**Background**

Builders of small indoor and park-flying model aircraft need an analog micro servo: a small position drive that turns a control horn to the angle commanded by a radio receiver. We supply radio-control components. We have our own moulding, press, turning and gear-cutting shops, a toolroom, electronics lines and hand assembly, and regular suppliers of motors, castings, springs, fasteners, cable, magnets and packaging.

**Goals**

- Mass 4.3 g, horns and loose screws not counted.
- At 4.8 V: 0.039 N m at stall, 0.013 N m working torque, 500 degrees per second.
- Travel of 60 degrees each side of neutral for pulses of 1 to 2 ms, repeated every 20 ms.
- At 3.6 V, a flat battery, it still moves the working load.
- Horns for one, two and four pushrod directions, with a hole at 10 mm radius, where the load is rated at 0.13 kg.
- 300,000 servos a year, at a factory cost near 2.50 US dollars.

**Constraints**

- The tray opening is 20.5 x 8.9 mm, with a relief at one end for the lead. Two mounting holes lie 23.5 mm apart, for 1.7 mm screws.
- No more than 16 mm below the tray's upper face, and 14 mm above it with horn and screw fitted.
- Pushrods are 0.8 mm wire with a Z-bend.
- The receiver has 0.64 mm square pins at 2.54 mm pitch, supply in the middle, and gives up to 0.5 A per servo. The lead must reach 120 mm.
- Use is outdoors in dry or damp air, without rain or immersion.

# The design

**Torque and speed from a very small motor**

The pushrod load comes first. At stall, 0.039 N m at 10 mm is 3.9 N; the working load is a third of that, 1.3 N. The speed of 500 degrees per second is 83 rpm at the output.

A 6 x 12 mm coreless motor fits the opening's width. It gives 0.32 mN m at stall on 4.8 V and runs free at 35,000 rpm. An iron-cored motor would be cheaper, but its heavier rotor has to be started and stopped for every correction. With 16 ohms it draws 4.8 / 16 = 0.3 A at stall, within the receiver's 0.5 A. The transistor bridge costs about 5% of the torque.

At 90% a mesh, five stages pass on 59%. I therefore need a ratio of at least 0.039 / (0.32e-3 x 0.95 x 0.59) = 217, and I take 225. Stall torque is then 0.040 N m. At the working load the motor gives 0.013 / (225 x 0.59) = 0.098 mN m and should turn at about 23,700 rpm, which is 630 degrees per second at the output.

Four stages would save a gear. With the last stage at 2.3 to 1, the other three would average 4.6. An 11-tooth pinion then needs a 51-tooth wheel, 10.2 mm across at module 0.2, and the opening is 8.9 mm wide. So there are five: 11:35, 11:44, 11:31, 11:30 and 10:23, with modules growing from 0.15 to 0.25 as the load grows.

**Folding the train into 20 mm**

Laid out in a row, the five meshes need 20.35 mm between the first and last axes alone. I fold them. The last three meshes all work at 4.25 mm, back and forth between one fixed pin and the output line. A second pin carries the first gear. The four shaft lines then span 11.85 mm.

The motor stands upright. Lying along the case, can and shaft would take 15.2 mm of the 18.1 mm inside length, which leaves no room beside it for the position sensor, and the first mesh would have to turn a right angle. Upright, the depth below the tray's upper face adds up: 1.05 mm floor, 0.1 mm backing ring, 0.15 mm end play, 12 mm motor and 1.2 mm deck make 14.5 mm.

A 6.4 mm potentiometer stands beside the motor, under the output. Its 1.2 mm brass shaft does three jobs: it turns the wiper, guides the output gear from below and is the axle of gear 3. That saves a shaft and a bearing, which the cost aim favours. The price is a slender shaft under bending.

The output's upper bearing is a plain 4 mm journal in the cover. A pushrod only 4 mm from the axis pulls 9.8 N at stall. If mesh and pushrod pull the same way, the journal carries (15 x 5.2 + 9.8 x 11.6) / 7.75 = 25 N, or about 7 MPa on 0.95 mm of length. ABS yields near 40 MPa, so I leave out a ball bearing, again for cost; wear is to be tested.

**Teeth and their plastics**

The last mesh is the hardest worked. Its tangential force is 0.039 N m / 2.875 mm = 13.6 N. On a 2.5 mm face at module 0.25 that is 22 MPa, and a form factor near 0.4 brings the root to about 55 MPa. Acetal yields at 65 to 70 MPa at room temperature, so moulded gears bear a stall. Tooth fatigue, and the lower yield in summer heat, have still to be worked out. Metal ones would be stronger, but they cost mass and a cutting operation for each gear.

The motor pinion and gear 3 are nylon. Their toothed sleeves are only 0.28 and 0.35 mm thick over 1.2 and 1.6 mm of length, and I don't count on acetal filling them in our moulds. Gear 1's sleeve is 0.26 mm thick, but only 0.85 mm long, and stays acetal. Nylon swells in damp air. At 0.7%, gear 3's tip grows by 0.02 mm, and it has 0.13 mm to the wall.

Gears 1, 2 and 4 run greased on hardened 0.8 mm pins. The pins stand in blind seats at both ends, so neither can walk out.

**A case that opens where the work is**

The case has three pieces. The middle one holds motor and potentiometer from below and the gears on its deck. A two-piece case would save a mould, but the board's joints would then lie at the bottom of a deep pocket. With the bottom cover off, the potentiometer's pins are soldered in the open.

All three are injection moulded in clear ABS, tinted blue, so the gear stack can be seen after closing. General walls are 1.05 mm, which our tools fill in this resin. Beside the largest wheel the opening forces a short stretch down to 0.7 mm, and between the motor and a screw hole only about 0.3 mm is left. Whether the resin fills both must be worked out before the moulds are cut. The body's outer sides have half a degree of draft. The ears belong to the top cover and are 1.05 mm thick.

Two 1 x 16 mm screws on one diagonal hold the stack together. They pass through the lower pieces and enter the top cover by 2.3 mm, where they cut their own thread. The heads sit in corner notches, inside the outline.

**Control, stops and wires**

A controller reads the pulse and the wiper and drives the motor through a bridge of four transistors. Thrown straight into reverse at full speed, the motor would draw nearly 0.6 A, over the receiver's 0.5 A. So the controller first shorts it through the bridge, until it has slowed to half its free speed. The motor's own voltage is then 2.4 V, and the reversal draws (4.8 + 2.4) / 16 = 0.45 A. This costs a little response time; how long the short must last is to be measured on the first motors. The FR4 board lies flat in the bottom cover, seated against the ends of four legs of the middle case. A nub on the output gear meets lugs in the cover at 90 degrees each side. Those 180 degrees stay inside the potentiometer's 220-degree track, so a horn turned by hand can't run the wiper off its end.

The lead's three 0.8 mm wires pass through a notch at the lower seam that squeezes them by 0.15 mm and takes the pull off the solder joints.

**Horns**

Four nylon horns push onto a 20-tooth spline: single, short double, long double and cross. Their 1 mm holes take the Z-bend. The load is rated at 10 mm, so the single, long and cross horns all have a hole there; the long one's last is at 12 mm. The single and cross horns reach 10 + 1.6 = 11.6 mm for it. At about 7.5 mm their last hole would be at 6 mm, 4 mm short. At stall, 3.9 N on the 10 mm hole puts about 15 MPa on the single horn's arm at the edge of its hub, and moist nylon yields at 45 to 50 MPa.

**Tools and assembly**

At 300,000 a year, moulding suits every plastic piece but the film labels, which are die cut. The gear cavities are wire-eroded inserts, corrected after first shots. I want 0.02 mm on centre distances and 0.01 mm on bores. Over a whole lot, the limits I can put on the drawing are wider: 0.095 mm for a seat's place.

Assembly starts with the pins in the deck. The motor with its pinion, then the potentiometer, go in from below with a spot of glue. Gears 2, 1, 3 and 4 and the output gear are stacked from above, and the top cover closes them in. Lead and motor wires are soldered to the board off its seat; the board then goes on and is soldered to the potentiometer. Neutral is set, and the bottom cover, screws and labels follow. Two screws open the case again, once the labels over the lower seam are cut.

**Check against the brief**

- Mass: missed. I estimate 4.6 g with the plug and 5.2 g with the lead. The 1.05 mm walls, which the moulds need to fill, are part of the excess. Will the buyer accept 5.2 g? If not, 0.9 g must come out of the case and lead, with a lighter lead and thinner walls in an easier-flowing resin; whether that frees enough has to be worked out, and the resin tried in the moulds.
- Stall torque: 0.040 N m by calculation, a thin margin on an assumed efficiency; to be tested. If it falls short, the ratio must rise, for which the speed has room.
- Speed: 630 degrees per second by calculation, before acceleration; to be tested.
- Travel and pulse response: laid out for 60 degrees each side; the control program is to be tested.
- At 3.6 V: stall falls to about 0.030 N m, above the working load; to be tested.
- Horns: met, with one, two and four arms; the rated 10 mm hole is on the single, long and cross horns.
- Opening: 20.2 x 8.8 mm over the labels on nominal sizes. Only 0.1 mm is left across the width, which moulding scatter can use up; to be tested, and the drawing needs a limit on the width, which it lacks. Mounting holes: met, 2 mm at 23.5 mm.
- Depth and height: met, 14.5 mm of 16 below and 12.6 mm of 14 above with horn and screw head.
- Pushrod: met, 0.8 mm wire in 1 mm holes. Plug: met, for 0.64 mm pins at 2.54 mm, supply in the middle. Lead: met, 140 mm against 120. Current: 0.3 A at stall and 0.45 A in a reversal by calculation, with the motor shorted first; to be tested.
- Damp air: nylon has room to swell; to be tested. There are no seals.
- Cost: not costed; parts and labour must be priced against the 2.50 dollars before release. Plain bearings, moulded gears and the shared shaft serve it.

The weak spots are my own trades. With lot scatter as wide as the drawing allows, I estimate that about 72% of servos run without fitting; the rest will be rough or bind. That is 84,000 servos a year, so the gear seats in the middle case and top cover must hold their place closer than 0.095 mm; how close has to be worked out from the play in the meshes, and whether our moulds can hold it has to be tried. The seats, the mass and the unpriced cost hold up release. The changes to seats and mass are not in the model yet: it still has the 1.05 mm walls and the heavier lead, and it lacks the closer seat limits. Free play at the horn is estimated at 2.5 to 3 degrees. Is that close enough for the buyer? If not, bores and teeth must fit closer. The potentiometer shaft may see 150 to 240 MPa at stall, against a yield of 310 MPa; its fatigue still needs a sum. A horn forced by hand or in a crash can strip teeth. Nothing in the model prevents that; I have to ask the buyer whether the train needs a slipping link.

design.py (build123d, millimetres) builds the pieces and their assembly, and ends with product, the parts list, where each made piece names the folder of its shop programs. Its other words: bodies: what moves as one, the first standing still; joins: how the copies of a body hold; joints: a tree, each at 0 in the pose drawn; couples: gears, screws, belts and cables; cables: drawn only; order: each copy with the way it comes from, and how far; show: about six seconds of the product at work; beside: lies by the product; yearly: how many are made in a year; spec: the ratings, loads, sizes and flows of such a product; drives: what moves each axis; tools: tool points with their payload; tolerances: datums, sizes and fits that matter, by piece. Part 1 of 2:

FILE: design.py
"""Analog sub-micro servo of 4.3 g: a coreless motor, five spur stages, a potentiometer and a board in a clear blue case.

Pieces are sized in the servo's own axes: X along the body toward the lead, Y across it, Z from the bottom to the spline.
"""
from collections import namedtuple
from math import acos, atan2, cos, degrees, pi, radians, sin, tan

from build123d import *


# ---- Case
LENGTH, WIDTH, CORNER_R = 20.2, 8.6, 0.8  # at the upper seam, where the case is widest
DRAFT = 0.5
WALL = 1.05  # of the covers and the ears, the least that ABS fills here
WHEEL_ROOM_D, GEAR_ROOM_D, TOWER_WALL = 7.2, 6.85, 0.9  # round the wheel of gear 2, those of gears 3 and 4, and the output gear
LOWER_SEAM, UPPER_SEAM = 6.3, 14.5
DECK = 1.2
ROOF, ROOF_KNEE_X, ROOF_LOW, EDGE_R = 19.1, -3.3, 17.7, 0.25
LOBE_D, WAIST_R, LOBE_FOOT_R = 5.4, 0.4, 0.4
TOWER_D, TOWER_UNDER = 8.5, 21.1
PIN_BOSS_D, PIN_BOSS_H = 1.9, 0.8
MARK_D, MARK_DEPTH, GATE_MARK_X = 2, 0.1, -2.7  # round dimples in the sloped roof and in the bottom
EAR_SPAN, EAR_WIDTH, EAR_R, EAR_T = 27.3, 7.6, 4.6, WALL
EAR_ROOT_R = 0.3
MOUNT_PITCH, MOUNT_HOLE = 23.5, 2
SCREW_PITCH = (17.6, 5.9)  # four corners are cored and two diagonal ones used; set in for a wall that fills
SCREW_HOLE, SCREW_PILOT, SCREW_LEAD_IN = 1.05, 0.85, 0.15
BOSS_R, POST_R = 1.2, 1  # round the screws, in the top cover and in the bottom cover
PILOT_END = {-1: 17.3, 1: 18.2}  # at the motor end and at the output end
DOWEL_D, DOWEL_L = 0.95, 1.2  # on the middle case, in the two free corners of the bottom cover
NOTCH_DEPTH, NOTCH_R = 0.8, 1
RING_D, RING_WALL, RING_GROOVE = 4.2, 0.6, 0.1
FIT = 0.05  # play a side where the case pieces locate each other
LIP_H, LIP_T = 0.5, 0.6
LEAD_IN, RIM_LEAD_IN = 0.1, 0.3
LABEL_L, LABEL_H, LABEL_T, LABEL_Z = 15, 10, 0.1, 8.5

# ---- Shaft lines; precision mouldings, whose tools are corrected on first shots to 0.02 on centre distances and 0.01 on bores
OUTPUT_X, PIN_A_X, PIN_B_X, MOTOR_X = 5.7, 1.45, -2.7, -6.15
CENTRE_ZONE, BORE_BAND, SEAT_BAND = 0.095, 0.065, 0.08  # limits for a lot: round a shaft line, on small bores, on the output's bearing and the motor's seat
PIN_D, PIN_A_L, PIN_B_L = 0.8, 9, 6
PIN_A_Z, PIN_B_Z, PIN_END_PLAY, PIN_FOOT_D = 12.8, 13.4, 0.15, 2
PIN_SEAT_D, PIN_RIBS, PIN_PRESS = 0.82, 3, 0.03  # the seats are never tight; only the crush ribs in the deck press on the pins
PINION_PRESS = 0.01  # interference of the pinion beside its knurl
BORE_PLAY, END_PLAY = 0.025, 0.05  # running play of the gears, on the diameter and at each face

# ---- Gear train, 225 to 1
# Contact ratios are 1.2 to 1.5, and stay over 1 with all play and 0.02 of tolerance taken up.
# The stalled motor gives 0.04 N m at the output, at 90 % a mesh. The tooth roots then bear 55 MPa at most in acetal,
# which yields at 65 to 70, and 39 in nylon, which yields at 45 to 50 when moist.
# The wheel of gear 3 has thinner teeth, which leaves room for its nylon to swell.
Teeth = namedtuple("Teeth", "module count pressure_angle shift addendum")
BACKLASH, FLANK_RUNOUT = 0.1, 0.05  # in modules; below the mate's tip the flank runs out into a full round root
ROOT_ROUND = 0.32  # its depth, as a share of the gap's width
STAGES = [  # pinion and wheel, from the motor on
    (Teeth(0.15, 11, 20, 0.5, 0.95), Teeth(0.15, 35, 20, -0.5, 1.15)),
    (Teeth(0.15, 11, 20, 0.45, 0.95), Teeth(0.15, 44, 20, -0.28, 1.1)),
    (Teeth(0.2, 11, 25, 0.3, 0.95), Teeth(0.2, 31, 25, -0.1, 1.05)),
    (Teeth(0.2, 11, 25, 0.7, 0.8), Teeth(0.2, 30, 25, 0.1, 1.15)),
    (Teeth(0.25, 10, 25, 0.45, 0.85), Teeth(0.25, 23, 25, 0.08, 1.1)),
]
Gear = namedtuple("Gear", "x z wheel_face height")  # z: the flat side of the wheel
GEAR_1 = Gear(PIN_B_X, 16.15, 0.75, 1.6)  # pinion downward
GEAR_2 = Gear(PIN_A_X, 14.6, 0.7, 1.65)
GEAR_3 = Gear(OUTPUT_X, 15.4, 0.8, 2.4)
GEAR_4 = Gear(PIN_A_X, 16.3, 1.45, 4.1)
PINION_Z, PINION_HUB_D, PINION_HUB_H, PINION_FACE = 13.9, 2.1, 1.3, 1.2
PAD_D, REST_D, HOLD_DOWN_D, HOLD_DOWN_X = 1.8, 2.8, 1, -3.85  # what keeps the gears at their levels
GATE_R, GATE_D = 1.75, 0.5  # the gate mark lies sunk in a well in a wheel's flat side
Well = namedtuple("Well", "r d floor_d depth")
SHALLOW_WELL, DEEP_WELL = Well(GATE_R, 1, 0.8, 0.1), Well(GATE_R, 1.2, 0.9, 0.5)  # the deep one in gear 4, whose gate passes over two wheels
GEAR_1_WELL, GEAR_3_WELL = Well(1.5, 1, 0.8, 0.4), Well(GATE_R, 1, 0.8, 0.4)  # these gates pass the hold-down post and the wheels of gears 4 and 2
GATE_GROOVE_W, GATE_GROOVE_DEPTH = 1.3, 0.4  # in the deck, under the gate mark of gear 2
PINION_ROOM_D = 3.2  # in the deck, round the gate mark on the pinion's hub

# ---- Output gear
OUTPUT_Z, OUTPUT_FACE = 17.85, 2.5
JOURNAL_D, JOURNAL_TOP, JOURNAL_PLAY = 4, 23, 0.07
SPLINE_D, SPLINE_TOP, SPLINE_CHAMFER = 3.8, 25.2, 0.3
SPLINE_TEETH, SPLINE_DEPTH = 20, 0.15
SPLINE_GRIP = 0.04  # by which the socket of a horn is smaller across
HORN_PILOT, HORN_PILOT_DEPTH = 1.2, 3.7
CRUSH_H, CRUSH_R, CRUSH_PITCH = 0.04, 0.1, 0.6  # ribs on the flat of its bore
NUB_W, STOP_W = 1.8, 1.2
TRAVEL = 60  # commanded, to each side of neutral; the stops lie at 90
VOLTS, RATED_TORQUE, STALL_TORQUE = 4.8, 0.013, 0.039  # torques in N m
LOAD_ARM = 10  # the horn's hole at which the load is rated

# ---- Motor and potentiometer
MOTOR_D, MOTOR_L, MOTOR_CAP_L = 6, 12, 0.8
MOTOR_NOSE_D, MOTOR_NOSE_H, MOTOR_SHAFT_D, MOTOR_SHAFT_OUT = 2.2, 0.5, 0.8, 3.2
MOTOR_EDGE_R, SEAT_CORNER = 0.4, 0.25  # the edge of its can, and the chamfer in its seat
KNURL_D, KNURL_RIBS, KNURL_L = 0.88, 8, 1  # on the motor's shaft, in the pinion's hub
MOTOR_OHMS = 16
MOTOR_TAG_R, MOTOR_TAG_ANGLE, MOTOR_TAG = 3.45, 50, (1, 0.6, 0.3)
POT_D, POT_H, POT_KEY_W = 6.4, 3.4, 4
POT_SHAFT_D, POT_SHAFT_TOP, POT_FLAT, POT_FLAT_L = 1.2, 20.4, 0.9, 1.3  # the flat is at the tip, so the full round carries the output gear
POT_PIN_X, POT_PIN_PITCH, POT_PIN_D, POT_PIN_OUT = -1.4, 1.3, 0.45, 0.5  # three pins through the board
POT_ANGLE = 220  # of its track
SEAT_H, SEAT_PLAY, MOTOR_END_PLAY = 2.5, 0.05, 0.15
BAY_X, BAY_W = (-3.4, 1.5), 6.2  # coring between motor and potentiometer; the board's legs merge with its walls

# ---- Board and wires
BOARD_L, BOARD_W, BOARD_T, BOARD_CORNER = 11.8, 6, 0.8, 1.7
BOARD_X, BOARD_Z = 2.9, 2.4
LEG_X, LEG_W = (-1.6, 1.5), 1.6  # legs of the middle case that the board is seated on
PEG_D, PEG_L, PEG_TIP, PEG_NOTCH_D = 0.8, 1.2, 0.2, 1  # pegs on the first two legs, and their notches in the board
MOTOR_PAD_X, MOTOR_PAD_PITCH, LEAD_PAD_X, LEAD_PAD_PITCH = -4.9, 1.4, 3.7, 1.3  # on the board
LEDGE, LEDGE_X, LEDGE_PLAY = 0.35, (1.5, 5.2), 0.1  # in the bottom cover, under the board
WIRE_SLACK = 1.4  # by which the motor's wires rise over the board before they turn
LEAD_D, WIRE_D = 0.8, 0.4
LEAD_PINCH = 0.15  # squeeze of the lead's insulation, which relieves the solder joints
PLUG_L, PLUG_W, PLUG_T, PLUG_PITCH = 14, 7.9, 2.6, 2.54  # three-way radio-control plug for 0.64 square pins
CONTACT_L, CONTACT_W, CONTACT_NOSE = 10, 1.5, 1

# ---- Horns and screws
HUB_D, HUB_H, ARM_T, HORN_WEB, HORN_SCREW_HOLE = 5.4, 2.8, 1, 0.8, 1.6
HORN_HOLE, HORN_HOLE_PITCH, HORN_HOLE_FIRST = 1, 2, 4  # for the Z-bend of a 0.8 wire pushrod
Horn = namedtuple("Horn", "arms reach root_w tip_w")
CROSS_HORN, SINGLE_HORN = Horn(4, 11.6, 3.8, 3), Horn(1, 11.6, 3.4, 3.2)
SHORT_HORN, LONG_HORN = Horn(2, 8.2, 3.6, 3.4), Horn(2, 13.2, 5.5, 2.8)
Screw = namedtuple("Screw", "d length thread pitch point head_d head_h")
CASE_SCREW = Screw(1, 16, 3.3, 0.35, 0.2, 1.8, 0.65)
HORN_SCREW = Screw(1.5, 4, 4, 0.55, 1.6, 2.6, 1.1)
MOUNTING_SCREW = Screw(1.7, 6, 6, 0.6, 1, 2.6, 1.1)

# ---- Sizes that follow
DECK_UNDER = UPPER_SEAM - DECK
TOWER_TOP = TOWER_UNDER + WALL
MOTOR_Z = DECK_UNDER - MOTOR_L
MOTOR_BACKING_Z = MOTOR_Z - MOTOR_END_PLAY
BOARD_TOP = BOARD_Z + BOARD_T
STOP_Z = OUTPUT_Z + OUTPUT_FACE + END_PLAY
SCREW_CORNERS = [(s * SCREW_PITCH[0] / 2, s * SCREW_PITCH[1] / 2) for s in (-1, 1)]
FREE_CORNERS = [(x, -y) for x, y in SCREW_CORNERS]
ROOF_SLOPE = degrees(atan2(ROOF - ROOF_LOW, ROOF_KNEE_X + LENGTH / 2))
BOTTOM = (Align.CENTER, Align.CENTER, Align.MIN)
TOP = (Align.CENTER, Align.CENTER, Align.MAX)


def level(z, down=False):
    """A sketch plane at height z, looking up or down."""
    return Plane((0, 0, z), x_dir=(1, 0, 0), z_dir=(0, 0, -1 if down else 1))


def polar(r, angle):
    return r * cos(angle), r * sin(angle)


def lean(height):
    return abs(height) * tan(radians(DRAFT))


def case_outline(z, inset=0):
    """The case's outline at height z: it leans in from the upper seam, both ways."""
    inset += lean(z - UPPER_SEAM)
    with BuildSketch() as outline:
        RectangleRounded(LENGTH - 2 * inset, WIDTH - 2 * inset, max(CORNER_R - inset, 0.1))
    return outline.sketch


def corner_posts(radius):
    """The four corners, filled out to a radius round their screw holes."""
    with BuildSketch() as posts:
        with GridLocations(LENGTH, WIDTH, 2, 2):
            RectangleRounded(LENGTH - SCREW_PITCH[0] + 2 * radius, WIDTH - SCREW_PITCH[1] + 2 * radius, radius)
    return posts.sketch


def room_outline(inset):
    """The inside of the top cover at its rim."""
    with BuildSketch() as room:
        add(case_outline(UPPER_SEAM, WALL + inset))
        add(corner_posts(BOSS_R + inset), mode=Mode.SUBTRACT)
    return room.sketch


def leg_span():
    """Across the case, over the legs and over their pegs; they just enter the bottom cover."""
    return WIDTH - 2 * (lean(UPPER_SEAM - BOARD_TOP) + WALL + FIT)


def drafted(outline, start, end):
    """An outline extruded from one height to another, narrowing by the mould's draft."""
    plane = level(start, down=end < start)
    with BuildPart(mode=Mode.PRIVATE) as prism:
        with BuildSketch(plane):
            add(outline)
        extrude(amount=abs(end - start))
    return [solid.draft(solid.faces().filter_by(Axis.Z, reverse=True), plane, DRAFT) for solid in prism.solids()]


def tower_outline():
    """The round over the output gear and its side lobe round pin A, blended at the waist."""
    big, small, blend, apart = TOWER_D / 2, LOBE_D / 2, WAIST_R, OUTPUT_X - PIN_A_X
    along = (apart ** 2 + (small + blend) ** 2 - (big + blend) ** 2) / (2 * apart)
    centre = Vector(PIN_A_X + along, ((small + blend) ** 2 - along ** 2) ** 0.5)
    on_big, on_small = (Vector(x, 0) + (centre - Vector(x, 0)).normalized() * r for x, r in ((OUTPUT_X, big), (PIN_A_X, small)))
    with BuildSketch() as tower:
        with BuildLine():
            ThreePointArc(on_big, (OUTPUT_X + big, 0), (on_big.X, -on_big.Y))
            ThreePointArc(on_small, (PIN_A_X - small, 0), (on_small.X, -on_small.Y))
            mirror(RadiusArc(on_big, on_small, blend), Plane.XZ)
        make_face()
    return tower.sketch


def above_slope(drop=0):
    """Side view of what lies over the sloped roof, or over its underside."""
    with BuildSketch() as wedge:
        with Locations(Location((ROOF_KNEE_X, ROOF - drop), ROOF_SLOPE)):
            Rectangle(LENGTH, WIDTH, align=(Align.CENTER, Align.MIN))
    return wedge.sketch


def tip_radius(teeth):
    return teeth.module * (teeth.count / 2 + teeth.shift + teeth.addendum)


def gear_outline(teeth, mate, turn=0):
    """Involute spur teeth; one points along +X, then all are turned by so many degrees."""
    alpha = radians(teeth.pressure_angle)
    pitch = teeth.module * teeth.count / 2
    base, tip, foot = pitch * cos(alpha), tip_radius(teeth), pitch + teeth.module * (teeth.shift - mate.addendum - FLANK_RUNOUT)
    involute = lambda a: tan(a) - a
    half_pitch = (pi / 2 + 2 * teeth.shift * tan(alpha) - BACKLASH / 2) / teeth.count
    half = lambda r: half_pitch + involute(alpha) - involute(acos(min(base / r, 1)))
    start = foot if base - foot < 0.1 * teeth.module else base
    radii = [start + (tip - start) * k / 4 for k in range(5)]
    step = 2 * pi / teeth.count
    root = foot * (1 - ROOT_ROUND * (step - 2 * half(foot)))
    with BuildLine() as tooth:
        for side in (-1, 1):
            Spline([polar(r, side * half(r)) for r in radii])
            if start > foot:
                Line(polar(foot, side * half(foot)), polar(start, side * half(start)))
        ThreePointArc(polar(tip, -half(tip)), (tip, 0), polar(tip, half(tip)))
        ThreePointArc(polar(foot, half(foot)), polar(root, step / 2), polar(foot, step - half(foot)))
    with BuildSketch() as outline:
        make_face([place * edge for place in PolarLocations(0, teeth.count, turn) for edge in tooth.edges()])
    return outline.sketch


def facing(teeth, direction, gap=False):
    """The turn that sets a tooth, or a gap, toward the mating gear."""
    return direction + gap * 180 / teeth.count


def spline_outline(d):
    """The serration of the output and of the horns, which are a push fit on it."""
    with BuildSketch() as outline:
        outer, inner = d / 2, d / 2 - SPLINE_DEPTH
        corners = [(outer, -0.12), (outer, 0.12), (inner, 0.38), (inner, 0.62)]
        Polygon(*[polar(r, (k + part) * 2 * pi / SPLINE_TEETH) for k in range(SPLINE_TEETH) for r, part in corners], align=None)
    return outline.sketch


def flatted_shaft():
    with BuildSketch() as outline:
        Circle(POT_SHAFT_D / 2)
        with Locations((POT_FLAT - POT_SHAFT_D / 2, 0)):
            Rectangle(POT_SHAFT_D, 2 * POT_SHAFT_D, align=(Align.MIN, Align.CENTER), mode=Mode.SUBTRACT)
    return outline.sketch


def lead_in(x, y, z, d, down=False, size=LEAD_IN):
    """The chamfer at the mouth of a hole that runs up from z, or down."""
    with BuildPart(mode=Mode.PRIVATE) as cone:
        with Locations(Location((x, y, z), (180 * down, 0, 0))):
            Cone(d / 2 + size, d / 2 - size, 2 * size, align=BOTTOM)
    return cone.part


def peg(d, length):
    """A locating pin with a tapered tip, hanging from z = 0."""
    with BuildPart(mode=Mode.PRIVATE) as pin:
        Cone(d / 2 - lean(length), d / 2, length, align=TOP)
        chamfer(pin.edges().group_by(Axis.Z)[0], PEG_TIP)
    return pin.part


def pin_seat(length):
    """The blind hole for a gear pin, with its crush ribs."""
    with BuildPart(mode=Mode.PRIVATE) as seat:
        with BuildSketch():
            Circle(PIN_SEAT_D / 2)
            with PolarLocations((PIN_D - PIN_PRESS) / 2 + CRUSH_R, PIN_RIBS):
                Circle(CRUSH_R, mode=Mode.SUBTRACT)
        extrude(amount=length)
    return seat.part


def lead_notch():
    """Half in the middle case, where the lead is laid, and half in the bottom cover, which pinches it."""
    with BuildPart(mode=Mode.PRIVATE) as notch:
        with BuildSketch(Plane.YZ.offset(LENGTH / 2)):
            with Locations((0, LOWER_SEAM)):
                RectangleRounded(3 * LEAD_D + 2 * LEAD_PINCH, LEAD_D - LEAD_PINCH, 0.2)
        extrude(amount=-2 * WALL)
    return notch.part


# ---- Moulded case

def make_top_cover():
    with BuildPart() as room:
        add(drafted(case_outline(UPPER_SEAM, WALL), UPPER_SEAM, ROOF - WALL))
        add(drafted(corner_posts(BOSS_R + lean(ROOF - WALL - UPPER_SEAM)), ROOF - WALL, UPPER_SEAM), mode=Mode.SUBTRACT)
        with BuildSketch(Plane.XZ):
            add(above_slope(WALL))
        extrude(amount=WIDTH, both=True, mode=Mode.SUBTRACT)
        # Room for the three wheels that fill the case's width, and inside the tower and its lobe
        for size, d in ((GEAR_2, WHEEL_ROOM_D), (GEAR_3, GEAR_ROOM_D), (GEAR_4, GEAR_ROOM_D)):
            with Locations((size.x, 0, UPPER_SEAM)):
                Cylinder(d / 2, size.z + size.wheel_face + 4 * END_PLAY - UPPER_SEAM, align=BOTTOM)
        with BuildSketch(level(UPPER_SEAM)):
            for x, d in ((OUTPUT_X, TOWER_D), (PIN_A_X, LOBE_D)):
                with Locations((x, 0)):
                    Circle(d / 2 - TOWER_WALL)
        extrude(amount=TOWER_UNDER - UPPER_SEAM)
        # Post that keeps gear 1 down, and the thrust pad over gear 4
        with Locations((HOLD_DOWN_X, 0, GEAR_1.z + 2 * END_PLAY)):
            Cone(HOLD_DOWN_D / 2, HOLD_DOWN_D / 2 + FIT, ROOF - GEAR_1.z, align=BOTTOM, mode=Mode.SUBTRACT)
        with Locations((PIN_A_X, 0, GEAR_4.z + GEAR_4.height + END_PLAY)):
            Cylinder(PAD_D / 2, WALL, align=BOTTOM, mode=Mode.SUBTRACT)
        # Two lugs that keep the output gear down and stop its nub
        with BuildSketch(level(STOP_Z)):
            with Locations((OUTPUT_X - (NUB_W + STOP_W) / 2, 0)):
                Rectangle(STOP_W, WIDTH)
            with Locations((OUTPUT_X, 0)):
                Circle((JOURNAL_D + JOURNAL_PLAY) / 2 + 1.2 * LEAD_IN, mode=Mode.SUBTRACT)
        extrude(amount=TOWER_UNDER - STOP_Z, mode=Mode.SUBTRACT)
    with BuildPart() as cover:
        add(drafted(case_outline(UPPER_SEAM), UPPER_SEAM, ROOF))
        with BuildSketch(Plane.XZ):
            add(above_slope())
        extrude(amount=WIDTH, both=True, mode=Mode.SUBTRACT)
        fillet([e for e in cover.edges() if min(v.Z for v in e.vertices()) > ROOF_LOW - 1], EDGE_R)
        # Tower with its side lobe, which is blended into the roof
        add(drafted(tower_outline(), ROOF - WALL, TOWER_TOP))
        fillet(cover.edges().group_by(Axis.Z)[-1], EDGE_R)
        with BuildSketch(Plane.XZ):
            with Locations((PIN_A_X - LOBE_D / 2 + FIT, ROOF)):
                Rectangle(2 * LOBE_FOOT_R, 2 * LOBE_FOOT_R)
                with Locations((-LOBE_FOOT_R, LOBE_FOOT_R)):
                    Circle(LOBE_FOOT_R, mode=Mode.SUBTRACT)
        revolve(axis=Axis((PIN_A_X, 0, 0), (0, 0, 1)))
        # Bosses over the two gear pins
        for x, z in ((PIN_B_X, ROOF), (PIN_A_X, TOWER_TOP)):
            with Locations((x, 0, z - WALL)):
                Cylinder(PIN_BOSS_D / 2, WALL + PIN_BOSS_H, align=BOTTOM)
            fillet(cover.faces().sort_by_distance((x, 0, z + PIN_BOSS_H))[0].edges(), EDGE_R)
        # Mounting ears
        with BuildSketch(level(UPPER_SEAM)):
            SlotOverall(EAR_SPAN, 2 * EAR_R)
            Rectangle(EAR_SPAN + 1, EAR_WIDTH, mode=Mode.INTERSECT)
        extrude(amount=EAR_T)
        with BuildSketch(Plane.XZ):
            for end in (-1, 1):
                with Locations((end * (LENGTH / 2 - FIT), UPPER_SEAM + EAR_T)):
                    Rectangle(2 * EAR_ROOT_R, 2 * EAR_ROOT_R)
                    with Locations((end * EAR_ROOT_R, EAR_ROOT_R)):
                        Circle(EAR_ROOT_R, mode=Mode.SUBTRACT)
        extrude(amount=WIDTH / 2 - CORNER_R, both=True)
        with Locations((0, 0, UPPER_SEAM)), GridLocations(MOUNT_PITCH, 0, 2, 1):
            Cylinder(MOUNT_HOLE / 2, EAR_T, align=BOTTOM, mode=Mode.SUBTRACT)
        add(room.part, mode=Mode.SUBTRACT)
        # Bearing of the output, seats of the pins, pilots of the case screws
        with Locations((OUTPUT_X, 0, TOWER_UNDER)):
            Cylinder((JOURNAL_D + JOURNAL_PLAY) / 2, WALL, align=BOTTOM, mode=Mode.SUBTRACT)
        add(lead_in(OUTPUT_X, 0, TOWER_UNDER, JOURNAL_D + JOURNAL_PLAY), mode=Mode.SUBTRACT)
        for x, mouth, end in ((PIN_A_X, GEAR_4.z + GEAR_4.height + END_PLAY, PIN_A_Z + PIN_A_L), (PIN_B_X, ROOF - WALL, PIN_B_Z + PIN_B_L)):
            with Locations((x, 0, mouth)):
                Cylinder(PIN_SEAT_D / 2, end + PIN_END_PLAY - mouth, align=BOTTOM, mode=Mode.SUBTRACT)
            add(lead_in(x, 0, mouth, PIN_SEAT_D), mode=Mode.SUBTRACT)
        for end, z in PILOT_END.items():
            with Locations((end * SCREW_PITCH[0] / 2, 0, UPPER_SEAM)), GridLocations(0, SCREW_PITCH[1], 1, 2):
                Cylinder(SCREW_PILOT / 2, z - UPPER_SEAM, align=BOTTOM, mode=Mode.SUBTRACT)
        add([lead_in(x, y, UPPER_SEAM, SCREW_PILOT, size=SCREW_LEAD_IN) for x, y in SCREW_CORNERS], mode=Mode.SUBTRACT)
        with Locations(Location((MOTOR_X, 0, ROOF - (ROOF_KNEE_X - MOTOR_X) * tan(radians(ROOF_SLOPE))), (0, -ROOF_SLOPE, 0))):
            Cone(MARK_D / 2 - MARK_DEPTH, MARK_D / 2 + MARK_DEPTH, 2 * MARK_DEPTH, mode=Mode.SUBTRACT)
    return cover.part


def make_middle_case():
    depth = DECK_UNDER - LOWER_SEAM
    with BuildPart() as case:
        add(drafted(case_outline(UPPER_SEAM), UPPER_SEAM, LOWER_SEAM))
        # Bay, and the necks to both sockets; one of them keys the potentiometer
        with BuildSketch(mode=Mode.PRIVATE) as bay:
            with Locations((sum(BAY_X) / 2, 0)):
                RectangleRounded(BAY_X[1] - BAY_X[0], BAY_W, 0.5)
            Rectangle(OUTPUT_X - MOTOR_X, POT_KEY_W + 2 * (FIT + lean(depth)))
        add(drafted(bay.sketch, LOWER_SEAM, DECK_UNDER), mode=Mode.SUBTRACT)
        # Bosses that put a full wall under both gear pins
        for x, z in ((PIN_A_X, PIN_A_Z), (PIN_B_X, PIN_B_Z)):
            with Locations((x, 0, z - WALL)):
                Cylinder(PIN_FOOT_D / 2, DECK_UNDER - z + WALL, align=BOTTOM)
        # Sockets of motor and potentiometer, with draft below their straight seats
        for x, d in ((MOTOR_X, MOTOR_D), (OUTPUT_X, POT_D)):
            with BuildSketch(Plane.XZ):
                wall = x + (d + SEAT_PLAY) / 2
                Polygon((x, LOWER_SEAM), (wall + lean(depth), LOWER_SEAM), (wall, DECK_UNDER - SEAT_H), (wall, DECK_UNDER - SEAT_CORNER),
                        (wall - SEAT_CORNER, DECK_UNDER), (x, DECK_UNDER), align=None)
            revolve(axis=Axis((x, 0, 0), (0, 0, 1)), mode=Mode.SUBTRACT)
        # Four legs that seat the board, two of them with a peg
        with BuildSketch(mode=Mode.PRIVATE) as legs:
            with Locations([(x, 0) for x in LEG_X]), GridLocations(0, leg_span() - WALL, 1, 2):
                Rectangle(LEG_W, WALL + 2 * lean(DECK_UNDER - BOARD_TOP))
        add(drafted(legs.sketch, DECK_UNDER, BOARD_TOP))
        board_peg, dowel = peg(PEG_D, PEG_L), peg(DOWEL_D, DOWEL_L)
        with Locations((LEG_X[0], 0, BOARD_TOP)), GridLocations(0, leg_span() - PEG_D, 1, 2):
            add(board_peg)
        # Dowels that locate the bottom cover
        with Locations([(x, y, LOWER_SEAM) for x, y in FREE_CORNERS]):
            add(dowel)
        add(lead_notch(), mode=Mode.SUBTRACT)
        # Lip that locates the top cover, broken for the wheel of gear 2
        with BuildSketch(level(UPPER_SEAM)):
            add(room_outline(FIT))
            add(room_outline(FIT + LIP_T), mode=Mode.SUBTRACT)
            with Locations((PIN_A_X, 0)):
                Rectangle(WHEEL_ROOM_D - 1, WIDTH, mode=Mode.SUBTRACT)
        extrude(amount=LIP_H)
        # Rests of gears 2 and 3
        with Locations((PIN_A_X, 0, UPPER_SEAM)):
            Cylinder(PAD_D / 2, GEAR_2.z - END_PLAY - UPPER_SEAM, align=BOTTOM)
        with BuildSketch(level(UPPER_SEAM)):
            with Locations((OUTPUT_X, 0)):
                Circle(REST_D / 2)
                with Locations((-POT_SHAFT_D / 4, 0)):
                    Rectangle(REST_D, REST_D, align=(Align.MAX, Align.CENTER), mode=Mode.SUBTRACT)
        extrude(amount=GEAR_3.z - END_PLAY - UPPER_SEAM)
        # Ring groove in which the gate mark of gear 2 runs free
        with BuildSketch(level(UPPER_SEAM)):
            with Locations((PIN_A_X, 0)):
                Circle(GATE_R + GATE_GROOVE_W / 2)
                Circle(GATE_R - GATE_GROOVE_W / 2, mode=Mode.SUBTRACT)
        extrude(amount=-GATE_GROOVE_DEPTH, mode=Mode.SUBTRACT)
        # Holes of the four shaft lines; the motor is centred by its seat
        for x, d in ((MOTOR_X, PINION_ROOM_D), (OUTPUT_X, POT_SHAFT_D + BORE_PLAY)):
            with Locations((x, 0, DECK_UNDER)):
                Cylinder(d / 2, ROOF - DECK_UNDER, align=BOTTOM, mode=Mode.SUBTRACT)
            add(lead_in(x, 0, DECK_UNDER, d, size=RIM_LEAD_IN), mode=Mode.SUBTRACT)
        for x, z, mouth in ((PIN_A_X, PIN_A_Z, GEAR_2.z - END_PLAY), (PIN_B_X, PIN_B_Z, UPPER_SEAM)):
            add([Pos(x, 0, z) * pin_seat(mouth - z), lead_in(x, 0, mouth, PIN_SEAT_D, down=True)], mode=Mode.SUBTRACT)
        # Screw holes, cored from both ends; the free corners are cored down to their dowels
        half, cored = (UPPER_SEAM - LOWER_SEAM) / 2, UPPER_SEAM - LOWER_SEAM - WALL
        with Locations([(x, y, LOWER_SEAM + half) for x, y in SCREW_CORNERS]):
            Cone(SCREW_HOLE / 2, SCREW_HOLE / 2 + lean(half), half, align=BOTTOM, mode=Mode.SUBTRACT)
            Cone(SCREW_HOLE / 2 + lean(half), SCREW_HOLE / 2, half, align=TOP, mode=Mode.SUBTRACT)
        add([lead_in(x, y, LOWER_SEAM, SCREW_HOLE, size=SCREW_LEAD_IN) for x, y in SCREW_CORNERS], mode=Mode.SUBTRACT)
        with Locations([(x, y, UPPER_SEAM) for x, y in FREE_CORNERS]):
            Cone(SCREW_HOLE / 2 - lean(cored), SCREW_HOLE / 2, cored, align=TOP, mode=Mode.SUBTRACT)
    return case.part


def make_bottom_cover():
    with BuildPart() as room:
        add(drafted(case_outline(LOWER_SEAM, WALL), LOWER_SEAM, WALL))
        # Lead-in for the board and the legs
        for z, inset in ((LOWER_SEAM, WALL - RIM_LEAD_IN), (LOWER_SEAM - 2 * RIM_LEAD_IN, WALL + RIM_LEAD_IN)):
            with BuildSketch(level(z)):
                Rectangle(LENGTH - 2 * (inset + lean(UPPER_SEAM - LOWER_SEAM)), WIDTH - 2 * (inset + lean(UPPER_SEAM - LOWER_SEAM)))
        loft()
        # Posts round the screws, and their feet over the corner notches
        add(drafted(corner_posts(POST_R + lean(LOWER_SEAM - WALL)), WALL, LOWER_SEAM), mode=Mode.SUBTRACT)
        with BuildSketch(level(WALL)):
            add(corner_posts(NOTCH_R + WALL))
        extrude(amount=NOTCH_DEPTH, mode=Mode.SUBTRACT)
        # Room for the motor, and the ring that backs it
        with Locations((MOTOR_X, 0, MOTOR_BACKING_Z)):
            Cone(MOTOR_D / 2 + FIT, MOTOR_D / 2 + FIT + lean(LOWER_SEAM - MOTOR_BACKING_Z), LOWER_SEAM - MOTOR_BACKING_Z, align=BOTTOM)
        with BuildSketch(level(WALL)):
            with Locations((MOTOR_X, 0)):
                Circle(RING_D / 2)
                Circle(RING_D / 2 - RING_WALL, mode=Mode.SUBTRACT)
        extrude(amount=MOTOR_BACKING_Z - WALL, mode=Mode.SUBTRACT)
        # Ledges that back the board
        with BuildSketch(mode=Mode.PRIVATE) as ledges:
            with Locations([(x, 0) for x in LEDGE_X]), GridLocations(0, BOARD_W - 2 * LEDGE + WALL, 1, 2):
                Rectangle(WALL, WALL)
        add(drafted(ledges.sketch, WALL, BOARD_Z - LEDGE_PLAY), mode=Mode.SUBTRACT)
    with BuildPart() as cover:
        add(drafted(case_outline(LOWER_SEAM), LOWER_SEAM, 0))
        # Corner notches for the screw heads
        with BuildSketch():
            add(corner_posts(NOTCH_R))
        extrude(amount=NOTCH_DEPTH, mode=Mode.SUBTRACT)
        add(room.part, mode=Mode.SUBTRACT)
        with Locations((0, 0, NOTCH_DEPTH)), GridLocations(*SCREW_PITCH, 2, 2):
            Cylinder(SCREW_HOLE / 2, LOWER_SEAM - NOTCH_DEPTH, align=BOTTOM, mode=Mode.SUBTRACT)
        # Round recess under the motor, and the dimple round the gate
        for x, d, depth in ((MOTOR_X, RING_D, RING_GROOVE), (GATE_MARK_X, MARK_D, MARK_DEPTH)):
            with Locations((x, 0, 0)):
                Cone(d / 2, d / 2 - depth, depth, align=BOTTOM, mode=Mode.SUBTRACT)
        add(lead_notch(), mode=Mode.SUBTRACT)
    return cover.part


def make_label():
    with BuildPart() as label:
        with BuildSketch():
            Rectangle(LABEL_L, LABEL_H)
        extrude(amount=LABEL_T)
    return label.part


# ---- Moulded gears

def gate_well(size):
    with BuildPart(mode=Mode.PRIVATE) as well:
        with Locations((size.r, 0, 0)):
            Cone(size.d / 2, size.floor_d / 2, size.depth, align=BOTTOM)
    return well.part


def compound_gear(size, stage, shaft_d, toward_driver, toward_driven, well=SHALLOW_WELL):
    """The wheel of one stage under the pinion of the next, loose on a shaft."""
    (driver, wheel), (pinion, driven) = STAGES[stage:stage + 2]
    with BuildPart() as gear:
        extrude(gear_outline(wheel, driver, facing(wheel, toward_driver, gap=True)), amount=size.wheel_face, dir=(0, 0, 1))
        extrude(gear_outline(pinion, driven, facing(pinion, toward_driven)), amount=size.height, dir=(0, 0, 1))
        Hole((shaft_d + BORE_PLAY) / 2, size.height)
        add([lead_in(0, 0, 0, shaft_d + BORE_PLAY), gate_well(well)], mode=Mode.SUBTRACT)
    return gear.part


def make_gear_1():
    return compound_gear(GEAR_1, 0, PIN_D, 180, 0, GEAR_1_WELL)


def make_gear_2():
    return compound_gear(GEAR_2, 1, PIN_D, 180, 0)


def make_gear_3():
    return compound_gear(GEAR_3, 2, POT_SHAFT_D, 180, 180, GEAR_3_WELL)


def make_gear_4():
    return compound_gear(GEAR_4, 3, PIN_D, 0, 0, DEEP_WELL)


def make_motor_pinion():
    with BuildPart() as pinion:
        Cylinder(PINION_HUB_D / 2, PINION_HUB_H, align=BOTTOM)
        extrude(gear_outline(*STAGES[0]), amount=PINION_HUB_H + PINION_FACE, dir=(0, 0, 1))
        Hole((MOTOR_SHAFT_D - PINION_PRESS) / 2)
        add(lead_in(0, 0, 0, MOTOR_SHAFT_D - PINION_PRESS), mode=Mode.SUBTRACT)
    return pinion.part


def make_output_gear():
    driver, wheel = STAGES[4]
    height = SPLINE_TOP - OUTPUT_Z
    with BuildPart() as spline:
        extrude(spline_outline(SPLINE_D), amount=height, dir=(0, 0, 1))
        with Locations((0, 0, height)):
            Cone(SPLINE_D / 2 - SPLINE_CHAMFER + height, SPLINE_D / 2 - SPLINE_CHAMFER, height, align=TOP, mode=Mode.INTERSECT)
    with BuildPart() as gear:
        extrude(gear_outline(wheel, driver, facing(wheel, 180, gap=True)), amount=OUTPUT_FACE, dir=(0, 0, 1))
        # Stop nub, standing on teeth that never come into mesh
        with BuildSketch():
            Circle(tip_radius(wheel) - FIT / 2)
            Rectangle(TOWER_D, NUB_W, align=(Align.MIN, Align.CENTER), mode=Mode.INTERSECT)
        extrude(amount=TOWER_UNDER - END_PLAY - OUTPUT_Z)
        Cylinder(JOURNAL_D / 2, JOURNAL_TOP - OUTPUT_Z, align=BOTTOM)
        add(spline.part)
        with Locations((0, 0, height)):
            CounterSinkHole(HORN_PILOT / 2, HORN_PILOT / 2 + LEAD_IN, HORN_PILOT_DEPTH, 90)
        # Keyed bore for the potentiometer shaft, with two crush ribs that take up its play
        with BuildSketch():
            add(flatted_shaft())
            with Locations((POT_FLAT - POT_SHAFT_D / 2 + CRUSH_R - CRUSH_H, 0)), GridLocations(0, CRUSH_PITCH, 1, 2):
                Circle(CRUSH_R, mode=Mode.SUBTRACT)
        extrude(amount=POT_SHAFT_TOP + 4 * END_PLAY - OUTPUT_Z, mode=Mode.SUBTRACT)
        # Round seat below the key, which ends clear of the shaft's shoulder
        seat = POT_SHAFT_TOP - POT_FLAT_L + 3 * END_PLAY - OUTPUT_Z
        Cylinder(POT_SHAFT_D / 2, seat, align=BOTTOM, mode=Mode.SUBTRACT)
        add([lead_in(0, 0, 0, POT_SHAFT_D), lead_in(0, 0, seat, POT_SHAFT_D - 4 * LEAD_IN, size=2 * LEAD_IN), gate_well(SHALLOW_WELL)], mode=Mode.SUBTRACT)
    return gear.part


# ---- Moulded horns, flat side down

def horn(size):
    tip_x = size.reach - size.tip_w / 2
    holes = [(x, 0) for x in range(HORN_HOLE_FIRST, int(size.reach - 1) + 1, HORN_HOLE_PITCH)]
    tangent = acos((size.root_w - size.tip_w) / 2 / tip_x)
    with BuildSketch() as arm:
        Circle(size.root_w / 2)
        with Locations((tip_x, 0)):
            Circle(size.tip_w / 2)
        (x0, y0), (x1, y1) = polar(size.root_w / 2, tangent), polar(size.tip_w / 2, tangent)
        Polygon((x0, -y0), (tip_x + x1, -y1), (tip_x + x1, y1), (x0, y0), align=None)
        with Locations(holes):
            Circle(HORN_HOLE / 2, mode=Mode.SUBTRACT)
    with BuildPart() as part:
        with BuildSketch():
            with PolarLocations(0, size.arms):
                add(arm.sketch)
        extrude(amount=ARM_T)
        Cone(HUB_D / 2, HUB_D / 2 - FIT, HUB_H, align=BOTTOM)
        with BuildSketch(level(HORN_WEB)):
            add(spline_outline(SPLINE_D - SPLINE_GRIP))
        extrude(amount=HUB_H, mode=Mode.SUBTRACT)
        add(lead_in(0, 0, HUB_H, SPLINE_D - SPLINE_DEPTH, down=True, size=0.3), mode=Mode.SUBTRACT)
        Hole(HORN_SCREW_HOLE / 2)
    return part.part


def make_cross_horn():
    return horn(CROSS_HORN)


def make_single_horn():
    return horn(SINGLE_HORN)


def make_short_horn():
    return horn(SHORT_HORN)


def make_long_horn():
    return horn(LONG_HORN)


# ---- Board

def board_corners():
    x, y = BOARD_L / 2, BOARD_W / 2
    return [(-x, -y), (x - BOARD_CORNER, -y), (x, BOARD_CORNER - y), (x, y - BOARD_CORNER), (x - BOARD_CORNER, y), (-x, y)]


def peg_notches():
    return [(LEG_X[0] - BOARD_X, side * (leg_span() - PEG_D) / 2) for side in (-1, 1)]


MOTOR_PADS = dict(zip(("M+", "M-"), [(MOTOR_PAD_X, side * MOTOR_PAD_PITCH / 2) for side in (-1, 1)]))
POT_PADS = dict(zip(("GND", "WIPER", "VDD"), [(OUTPUT_X + POT_PIN_X - BOARD_X, k * POT_PIN_PITCH) for k in range(-1, 2)]))
LEAD_PADS = dict(zip(("GND", "VCC", "PULSE"), [(LEAD_PAD_X, k * LEAD_PAD_PITCH) for k in range(-1, 2)]))
MOTOR_PAD_HOLE, POT_PAD_HOLE, LEAD_PAD_HOLE = 0.5, 0.7, 0.6


def make_board():
    with BuildPart() as board:
        with BuildSketch():
            Polygon(*board_corners(), align=None)
            for places, d in ((peg_notches(), PEG_NOTCH_D), (MOTOR_PADS.values(), MOTOR_PAD_HOLE), (POT_PADS.values(), POT_PAD_HOLE), (LEAD_PADS.values(), LEAD_PAD_HOLE)):
                with Locations(list(places)):
                    Circle(d / 2, mode=Mode.SUBTRACT)
        extrude(amount=BOARD_T)
    return board.part


# ---- Bought parts

def make_motor_can():
    """Front face on z = 0."""
    with BuildPart() as can:
        Cylinder(MOTOR_D / 2, MOTOR_L - MOTOR_CAP_L, align=TOP)
        fillet(can.edges().group_by(Axis.Z)[-1], MOTOR_EDGE_R)
        Cylinder(MOTOR_NOSE_D / 2, MOTOR_NOSE_H, align=BOTTOM)
        with Locations((0, 0, MOTOR_NOSE_H)):
            Hole((MOTOR_SHAFT_D + BORE_PLAY) / 2, MOTOR_L - 1.5)
    return can.part


def make_motor_cap():
    """Brush cap with its two solder tags; its rear face on z = 0."""
    with BuildPart() as cap:
        Cylinder(MOTOR_D / 2 - 0.1, MOTOR_CAP_L, align=BOTTOM)
        with PolarLocations(MOTOR_TAG_R + WIRE_D / 2, 2, -MOTOR_TAG_ANGLE, 2 * MOTOR_TAG_ANGLE, endpoint=True):
            Box(*MOTOR_TAG, align=(Align.MAX, Align.CENTER, Align.MIN))
    return cap.part


def make_motor_shaft():
    with BuildPart() as shaft:
        with Locations((0, 0, MOTOR_SHAFT_OUT)):
            Cylinder(MOTOR_SHAFT_D / 2, MOTOR_SHAFT_OUT + MOTOR_L - 2 - END_PLAY, align=TOP)
        chamfer(shaft.edges().group_by(Axis.Z)[-1], LEAD_IN)
        with BuildSketch(level(PINION_Z + (PINION_HUB_H - KNURL_L) / 2 - DECK_UNDER)):
            with PolarLocations(KNURL_D / 2 - 0.06, KNURL_RIBS):
                RegularPolygon(0.06, 3)
        extrude(amount=KNURL_L)
    return shaft.part


def make_pot_body():
    """Front face on z = 0; its square end is the key."""
    with BuildPart() as body:
        with BuildSketch():
            Circle(POT_D / 2)
            Rectangle(POT_D / 2, POT_KEY_W, align=(Align.MAX, Align.CENTER))
        extrude(amount=-POT_H)
        chamfer(body.edges().group_by(Axis.Z)[-1], 0.3)
        with Locations((POT_PIN_X, 0, -POT_H)), GridLocations(0, POT_PIN_PITCH, 1, 3):
            Cylinder(POT_PIN_D / 2, DECK_UNDER - POT_H - BOARD_Z + POT_PIN_OUT, align=TOP)
        chamfer(body.edges().group_by(Axis.Z)[0], LEAD_IN)
        Hole((POT_SHAFT_D + BORE_PLAY) / 2, POT_H)
        with Locations((0, 0, -POT_H / 2)):
            Cylinder(POT_D / 2 - 0.6, 0.5 + 2 * END_PLAY, mode=Mode.SUBTRACT)
    return body.part


def make_pot_shaft():
    """Brass shaft with its wiper disc and a flat for the output gear."""
    with BuildPart() as shaft:
        with Locations((0, 0, -POT_H)):
            Cylinder(POT_SHAFT_D / 2, POT_H + POT_SHAFT_TOP - POT_FLAT_L - DECK_UNDER, align=BOTTOM)
        extrude(flatted_shaft(), amount=POT_SHAFT_TOP - DECK_UNDER, dir=(0, 0, 1))
        chamfer(shaft.edges().group_by(Axis.Z)[-1], LEAD_IN)
        with Locations((0, 0, -POT_H / 2)):
            Cylinder(POT_D / 2 - 0.8, 0.5)
    return shaft.part


def gear_pin(length):
    with BuildPart() as pin:
        Cylinder(PIN_D / 2, length, align=BOTTOM)
        chamfer(pin.edges().filter_by(GeomType.CIRCLE), LEAD_IN)
    return pin.part


def make_pin_a():
    return gear_pin(PIN_A_L)


def make_pin_b():
    return gear_pin(PIN_B_L)


def tapping_screw(size):
    """Pan head with a cross recess; the shank points to -z."""
    with BuildPart() as screw:
        Cylinder(size.head_d / 2, size.head_h, align=BOTTOM)
        fillet(screw.edges().group_by(Axis.Z)[-1], 0.6 * size.head_h)
        Cylinder(size.d / 2, size.length - size.point, align=TOP)
        with Locations((0, 0, size.point - size.length)):
            Cone(max(size.d / 2 - size.point * 0.6, 0.1), size.d / 2, size.point, align=TOP)
        for plane in (Plane.XZ, Plane.YZ):
            with BuildSketch(plane):
                with Locations((0, size.head_h)):
                    Trapezoid(0.65 * size.head_d, 0.7 * size.head_h, 50, rotation=180, align=(Align.CENTER, Align.MIN))
            extrude(amount=0.07 * size.head_d, both=True, mode=Mode.SUBTRACT)
    return screw.part


def make_case_screw():
    return tapping_screw(CASE_SCREW)


def make_horn_screw():
    return tapping_screw(HORN_SCREW)


def make_mounting_screw():
    return tapping_screw(MOUNTING_SCREW)


def make_plug_housing():
    """The wires enter at x = 0, the receiver's pins at the far end."""
    with BuildPart() as housing:
        Box(PLUG_L, PLUG_W, PLUG_T, align=(Align.MIN, Align.CENTER, Align.CENTER))
        chamfer(housing.edges().filter_by(Axis.X).group_by(Axis.Z)[0], 0.5)  # keys it in the receiver
        with GridLocations(0, PLUG_PITCH, 1, 3):
            Box(PLUG_L - CONTACT_NOSE, CONTACT_W, CONTACT_W, align=(Align.MIN, Align.CENTER, Align.CENTER), mode=Mode.SUBTRACT)
            Box(2 * PLUG_L, 0.9, 0.9, mode=Mode.SUBTRACT)
            with Locations((PLUG_L / 2, 0, 0)):
                Box(3, CONTACT_W, PLUG_T, align=BOTTOM, mode=Mode.SUBTRACT)  # latch windows
    return housing.part


def make_plug_contact():
    with BuildPart() as contact:
        Box(CONTACT_L, CONTACT_W, CONTACT_W, align=(Align.MIN, Align.CENTER, Align.CENTER))
        with Locations((CONTACT_L, 0, 0)):
            Box(CONTACT_L * 1.2, 0.64, 0.64, mode=Mode.SUBTRACT)
    return contact.part


# ---- Places: the servo lies on a broad face, with its spline toward +y
AXIS_HEIGHT = WIDTH / 2 + LABEL_T
SERVO = Location((0, 0, AXIS_HEIGHT), (-90, 0, 0))
PLUG_X, PLUG_Y, LEAD_FRONT_Y = -24, -13, -33  # the lead, 140 long, lies in a loop on the floor
PLUG = Location((PLUG_X, PLUG_Y, PLUG_T / 2), (0, 0, 90))
LEAD_PATH = [  # x, y, z, heading, twist
    (17, 3.8, 4.5, -28, 10), (30, 0, 2.2, -10, 45), (46, -17, LEAD_D / 2, -90, 90),
    (30, LEAD_FRONT_Y, LEAD_D / 2, 180, 90), (PLUG_X + 11, LEAD_FRONT_Y, LEAD_D / 2, 180, 90), (PLUG_X, LEAD_FRONT_Y + 11, LEAD_D / 2, 90, 90),
]
KIT_Y = -18  # horns and screws lie in a row in front of it


def at(x, y, z, turn=(0, 0, 0)):
    return SERVO * Location((x, y, z), turn)


def point(x, y, z):
    return list(at(x, y, z).position)


def way(x, y, z):
    return [x, z, -y]


def lying(size, x, heading):
    """A screw that rests on the rim of its head and the end of its shank."""
    tilt = atan2((size.head_d - size.d) / 2, size.length - size.point)
    return Pos(x, KIT_Y + 3, size.head_d / 2 * cos(tilt)) * Rot(0, 0, heading) * Rot(degrees(tilt) - 90, 0, 0)


def on_board(pad):
    return BOARD_X + pad[0], pad[1], BOARD_TOP


def cable(d, colour, stations):
    return {"d": d, "finish": f"{colour} plastic", "through": [["case", list(place), list(heading)] for place, heading in stations]}

def motor_wire(colour, side, pad):
    """Up from the motor's tag, in a slack loop over the corner of the board, and down into its pad."""
    x, y = polar(MOTOR_TAG_R, radians(side * MOTOR_TAG_ANGLE))
    tag, end = Vector(MOTOR_X + x, y, MOTOR_Z + MOTOR_TAG[2]), Vector(on_board(pad))
    bow = Edge.make_tangent_arc((tag.X, tag.Y, end.Z + WIRE_SLACK), (0, 0, 1), end + (0, 0, WIRE_SLACK))
    stations = [(tag, (0, 0, 1)), *[(bow @ (k / 4), bow % (k / 4)) for k in range(5)], (end, (0, 0, -1))]
    return cable(WIRE_D, colour, [(point(*place), way(*heading)) for place, heading in stations])


def lead_wire(colour, k, pad):
    """From its pad through the notch, on edge; it then turns flat, lies on the floor and ends in its contact."""
    stations = [(point(*on_board(pad)), way(0, 0, 1))]
    stations += [(point(x, k * LEAD_D, LOWER_SEAM), way(1, 0, 0)) for x in (LENGTH / 2 - WALL, LENGTH / 2)]
    for x, y, z, heading, twist in LEAD_PATH:
        ahead = Vector(*polar(1, radians(heading)))
        across = Vector(0, 0, -1) * cos(radians(twist)) + Vector(-ahead.Y, ahead.X) * sin(radians(twist))
        stations.append((Vector(x, y, z) + across * k * LEAD_D, ahead))
    stations += [((PLUG * Pos(x, k * PLUG_PITCH, 0)).position, (0, 1, 0)) for x in (0, PLUG_L - CONTACT_NOSE - CONTACT_L)]
    return cable(LEAD_D, colour, stations)


if __name__ == "__main__":
    case_screw, mounting_screw, label, contact = make_case_screw(), make_mounting_screw(), make_label(), make_plug_contact()
    assembly = Compound(children=[
        SERVO * make_middle_case(),  # Middle case-1
        SERVO * make_top_cover(),  # Top cover-1
        SERVO * make_bottom_cover(),  # Bottom cover-1
        *[at(x, y, NOTCH_DEPTH, (180, 0, 0)) * case_screw for x, y in SCREW_CORNERS],  # Case screw
        *[at(0, s * (WIDTH / 2 - lean(UPPER_SEAM - LABEL_Z)), LABEL_Z, (-s * (90 + DRAFT), 0, 0)) * label for s in (-1, 1)],  # Label
        at(PIN_A_X, 0, PIN_A_Z) * make_pin_a(),  # Pin A-1
        at(PIN_B_X, 0, PIN_B_Z) * make_pin_b(),  # Pin B-1
        at(MOTOR_X, 0, DECK_UNDER) * make_motor_can(),  # Motor can-1
        at(MOTOR_X, 0, MOTOR_Z) * make_motor_cap(),  # Motor cap-1
        at(MOTOR_X, 0, DECK_UNDER) * make_motor_shaft(),  # Motor shaft-1
        at(MOTOR_X, 0, PINION_Z) * make_motor_pinion(),  # Motor pinion-1
        at(GEAR_1.x, 0, GEAR_1.z, (180, 0, 0)) * make_gear_1(),  # First gear-1
        at(GEAR_2.x, 0, GEAR_2.z) * make_gear_2(),  # Second gear-1
        at(GEAR_3.x, 0, GEAR_3.z) * make_gear_3(),  # Third gear-1
        at(GEAR_4.x, 0, GEAR_4.z) * make_gear_4(),  # Fourth gear-1
        at(OUTPUT_X, 0, OUTPUT_Z) * make_output_gear(),  # Output gear-1
        at(OUTPUT_X, 0, DECK_UNDER) * make_pot_body(),  # Potentiometer body-1
        at(OUTPUT_X, 0, DECK_UNDER) * make_pot_shaft(),  # Potentiometer shaft-1
        at(BOARD_X, 0, BOARD_Z) * make_board(),  # Control board-1
        PLUG * make_plug_housing(),  # Plug housing-1
        *[PLUG * Pos(PLUG_L - CONTACT_NOSE - CONTACT_L, k * PLUG_PITCH, 0) * contact for k in (-1, 0, 1)],  # Plug contact
        Location((-1, KIT_Y, 0), (0, 0, -110)) * make_single_horn(),  # Single horn-1
        Location((7, KIT_Y, 0), (0, 0, 70)) * make_short_horn(),  # Short horn-1
        Location((16, KIT_Y + 2, 0), (0, 0, 70)) * make_long_horn(),  # Long horn-1
        Location((30, KIT_Y + 2, 0), (0, 0, 25)) * make_cross_horn(),  # Cross horn-1
        lying(HORN_SCREW, -17, 0) * make_horn_screw(),  # Horn screw-1
        *[lying(MOUNTING_SCREW, x, 0) * mounting_screw for x in (-13, -9)],  # Mounting screw
    ])

MOTOR = "coreless servo motor 6 x 12, knurled shaft 0.8, 4.8 V, 0.3 A and 0.32 mN m at stall, 35000 rpm free"
POT = "servo potentiometer 6.4 mm, 5k linear over 220 degrees, flatted shaft 1.2, three long solder pins"
PLUG_UNIT = "three-way servo plug with crimp contacts, 2.54 mm pitch, 3 A"
CASE_RESIN = "ABS"  # the clear grade, tinted blue
ACETAL, NYLON = "acetal (POM)", "PA6"  # the gears run in silicone grease; nylon for the two whose rims are too thin for acetal to fill
BLUE, WHITE = "clear #1e78dc plastic", "white plastic"
GEAR_BODIES = ["rotor", "first gear", "second gear", "third gear", "fourth gear", "output"]
GEAR_COPIES = ["Motor pinion-1", "First gear-1", "Second gear-1", "Third gear-1", "Fourth gear-1", "Output gear-1"]
UP, DOWN = way(0, 0, 1), way(0, 0, -1)
SEAM_DATUM, MID_DECK, MID_JOURNAL = [0, (WIDTH - WALL / 2) / 2, UPPER_SEAM], UPPER_SEAM - DECK / 2, TOWER_UNDER + WALL / 2


def screw_entry(size, name, finish):
    return {"bought": f"self-tapping screw {size.d} x {size.length}, cross pan head, {name}", "material": "steel", "finish": finish,
            "threads": [{"male": True, "d": size.d, "pitch": -size.pitch, "from": [0, 0, size.thread - size.length], "to": [0, 0, -size.length]}]}


def shaft_seat(x, z, d, band=BORE_BAND):
    """The tolerance on size and place of a seat in the case."""
    return {"at": [x, 0, z], "d": d, "size": [0, band], "position": CENTRE_ZONE}


product = {
    "name": "Analog sub-micro servo, 4.3 g",
    "yearly": 300000,
    "spec": {"grams": 4.3, "volts": VOLTS, "watts": VOLTS ** 2 / MOTOR_OHMS, "loads": [{"joint": "output", "newton_metres": STALL_TORQUE}]},
    "pieces": {
        "Top cover": {"folder": "top_cover", "material": CASE_RESIN, "finish": BLUE},
        "Middle case": {"folder": "middle_case", "material": CASE_RESIN, "finish": BLUE},
        "Bottom cover": {"folder": "bottom_cover", "material": CASE_RESIN, "finish": BLUE},
        "Label": {"folder": "label", "material": "PET", "finish": WHITE},
        "Motor pinion": {"folder": "motor_pinion", "material": NYLON, "finish": WHITE},
        "First gear": {"folder": "gear_1", "material": ACETAL, "finish": WHITE},
        "Second gear": {"folder": "gear_2", "material": ACETAL, "finish": WHITE},
        "Third gear": {"folder": "gear_3", "material": NYLON, "finish": WHITE},
        "Fourth gear": {"folder": "gear_4", "material": ACETAL, "finish": WHITE},
        "Output gear": {"folder": "output_gear", "material": ACETAL, "finish": WHITE},
        "Control board": {"folder": "control_board", "material": "FR4", "finish": "green"},
        "Cross horn": {"folder": "cross_horn", "material": NYLON, "finish": WHITE},
        "Single horn": {"folder": "single_horn", "material": NYLON, "finish": WHITE},
        "Short horn": {"folder": "short_horn", "material": NYLON, "finish": WHITE},
        "Long horn": {"folder": "long_horn", "material": NYLON, "finish": WHITE},
        "Motor can": {"bought": MOTOR, "material": "steel, nickel plated", "finish": "nickel", "grams": 1.2},
        "Motor cap": {"bought": MOTOR, "material": "PA6", "finish": "light grey plastic", "grams": 0.04},
        "Motor shaft": {"bought": MOTOR, "material": "stainless steel", "finish": "steel", "grams": 0.07},
        "Potentiometer body": {"bought": POT, "material": "bakelite", "finish": "black plastic", "grams": 0.18},
        "Potentiometer shaft": {"bought": POT, "material": "brass", "finish": "brass", "grams": 0.12},
        "Pin A": {"bought": f"hardened and ground needle pin {PIN_D} x {PIN_A_L}", "material": "bearing steel 100Cr6", "finish": "steel"},
        "Pin B": {"bought": f"hardened and ground needle pin {PIN_D} x {PIN_B_L}", "material": "bearing steel 100Cr6", "finish": "steel"},
        "Case screw": screw_entry(CASE_SCREW, "nickel plated", "nickel"),
        "Horn screw": screw_entry(HORN_SCREW, "black", "blackened steel"),
        "Mounting screw": screw_entry(MOUNTING_SCREW, "black", "blackened steel"),
        "Plug housing": {"bought": PLUG_UNIT, "material": "PA6", "finish": "black plastic", "grams": 0.22},
        "Plug contact": {"bought": PLUG_UNIT, "material": "brass", "finish": "gold", "grams": 0.05},
    },
    # The seats that set the gears' centre distances, taken from the upper seam, pin A and the output
    "tolerances": {
        "Middle case": {"datums": [SEAM_DATUM, [PIN_A_X, 0, MID_DECK], [OUTPUT_X, 0, MID_DECK]],
                        "features": [shaft_seat(MOTOR_X, DECK_UNDER - SEAT_H / 2, MOTOR_D + SEAT_PLAY, SEAT_BAND),
                                     *[shaft_seat(x, MID_DECK, PIN_SEAT_D) for x in (PIN_B_X, PIN_A_X)],
                                     shaft_seat(OUTPUT_X, MID_DECK, POT_SHAFT_D + BORE_PLAY)]},
        "Top cover": {"datums": [SEAM_DATUM, [PIN_A_X, 0, MID_JOURNAL], [OUTPUT_X, 0, MID_JOURNAL]],
                      "features": [shaft_seat(PIN_B_X, ROOF, PIN_SEAT_D), shaft_seat(OUTPUT_X, MID_JOURNAL, JOURNAL_D + JOURNAL_PLAY, SEAT_BAND)]},
        **{name: {"features": [{"at": [0, 0, size.wheel_face], "d": d + BORE_PLAY, "size": [0, BORE_BAND]}]}
           for name, size, d in (("First gear", GEAR_1, PIN_D), ("Second gear", GEAR_2, PIN_D), ("Third gear", GEAR_3, POT_SHAFT_D), ("Fourth gear", GEAR_4, PIN_D))},
        "Output gear": {"features": [{"at": [0, 0, MID_JOURNAL - OUTPUT_Z], "d": JOURNAL_D, "size": [-SEAT_BAND, 0]},
                                     {"at": [0, 0, OUTPUT_FACE / 4], "d": POT_SHAFT_D, "size": [0, BORE_BAND]}]},
    },
    "bodies": {
        "case": ["Middle case-1"],
        "output": ["Output gear-1", "Potentiometer shaft-1"],  # keyed by the flat; the gear is shut in between gear 3 and the cover's lugs
        "fourth gear": ["Fourth gear-1"],
        "third gear": ["Third gear-1"],
        "second gear": ["Second gear-1"],
        "first gear": ["First gear-1"],
        "rotor": ["Motor shaft-1", "Motor pinion-1"],
    },
    "joins": [
        # The pins stand in blind seats at both ends, so the crush ribs only hold them upright until the cover is on.
        ["Pin A-1", "Middle case-1", "press"],
        ["Pin B-1", "Middle case-1", "press"],
        # Motor and potentiometer are pushed up against the deck and locked by a spot of glue
        ["Motor can-1", "Middle case-1", "glue"],
        ["Potentiometer body-1", "Middle case-1", "glue"],
        ["Control board-1", "Potentiometer body-1", "solder"],  # on its three pins, with the board seated on the legs
        ["Motor pinion-1", "Motor shaft-1", "press"],  # over the knurl
        *[[f"Label-{k}", piece, "glue"] for k in (1, 2) for piece in ("Middle case-1", "Bottom cover-1")],
    ],
    "joints": [
        # The range is the controller's; unpowered, the output turns 90 to each side, until its nub meets a lug.
        {"name": "output", "type": "hinge", "on": "case", "moves": "output", "at": point(OUTPUT_X, 0, TOWER_UNDER), "axis": UP, "range": [-TRAVEL, TRAVEL]},
        *[{"name": name, "type": "hinge", "on": "case", "moves": name, "at": point(size.x, 0, size.z), "axis": UP}
          for name, size in zip(GEAR_BODIES[1:], (GEAR_1, GEAR_2, GEAR_3, GEAR_4))],
        {"name": "rotor", "type": "hinge", "on": "case", "moves": "rotor", "at": point(MOTOR_X, 0, DECK_UNDER), "axis": UP},
    ],
    # The motor drives the output; the train is listed from the output back
    "couples": [{"follows": GEAR_BODIES[k], "drive": GEAR_BODIES[k + 1], "ratio": -STAGES[k][1].count / STAGES[k][0].count, "between": GEAR_COPIES[k:k + 2]} for k in (4, 3, 2, 1, 0)],
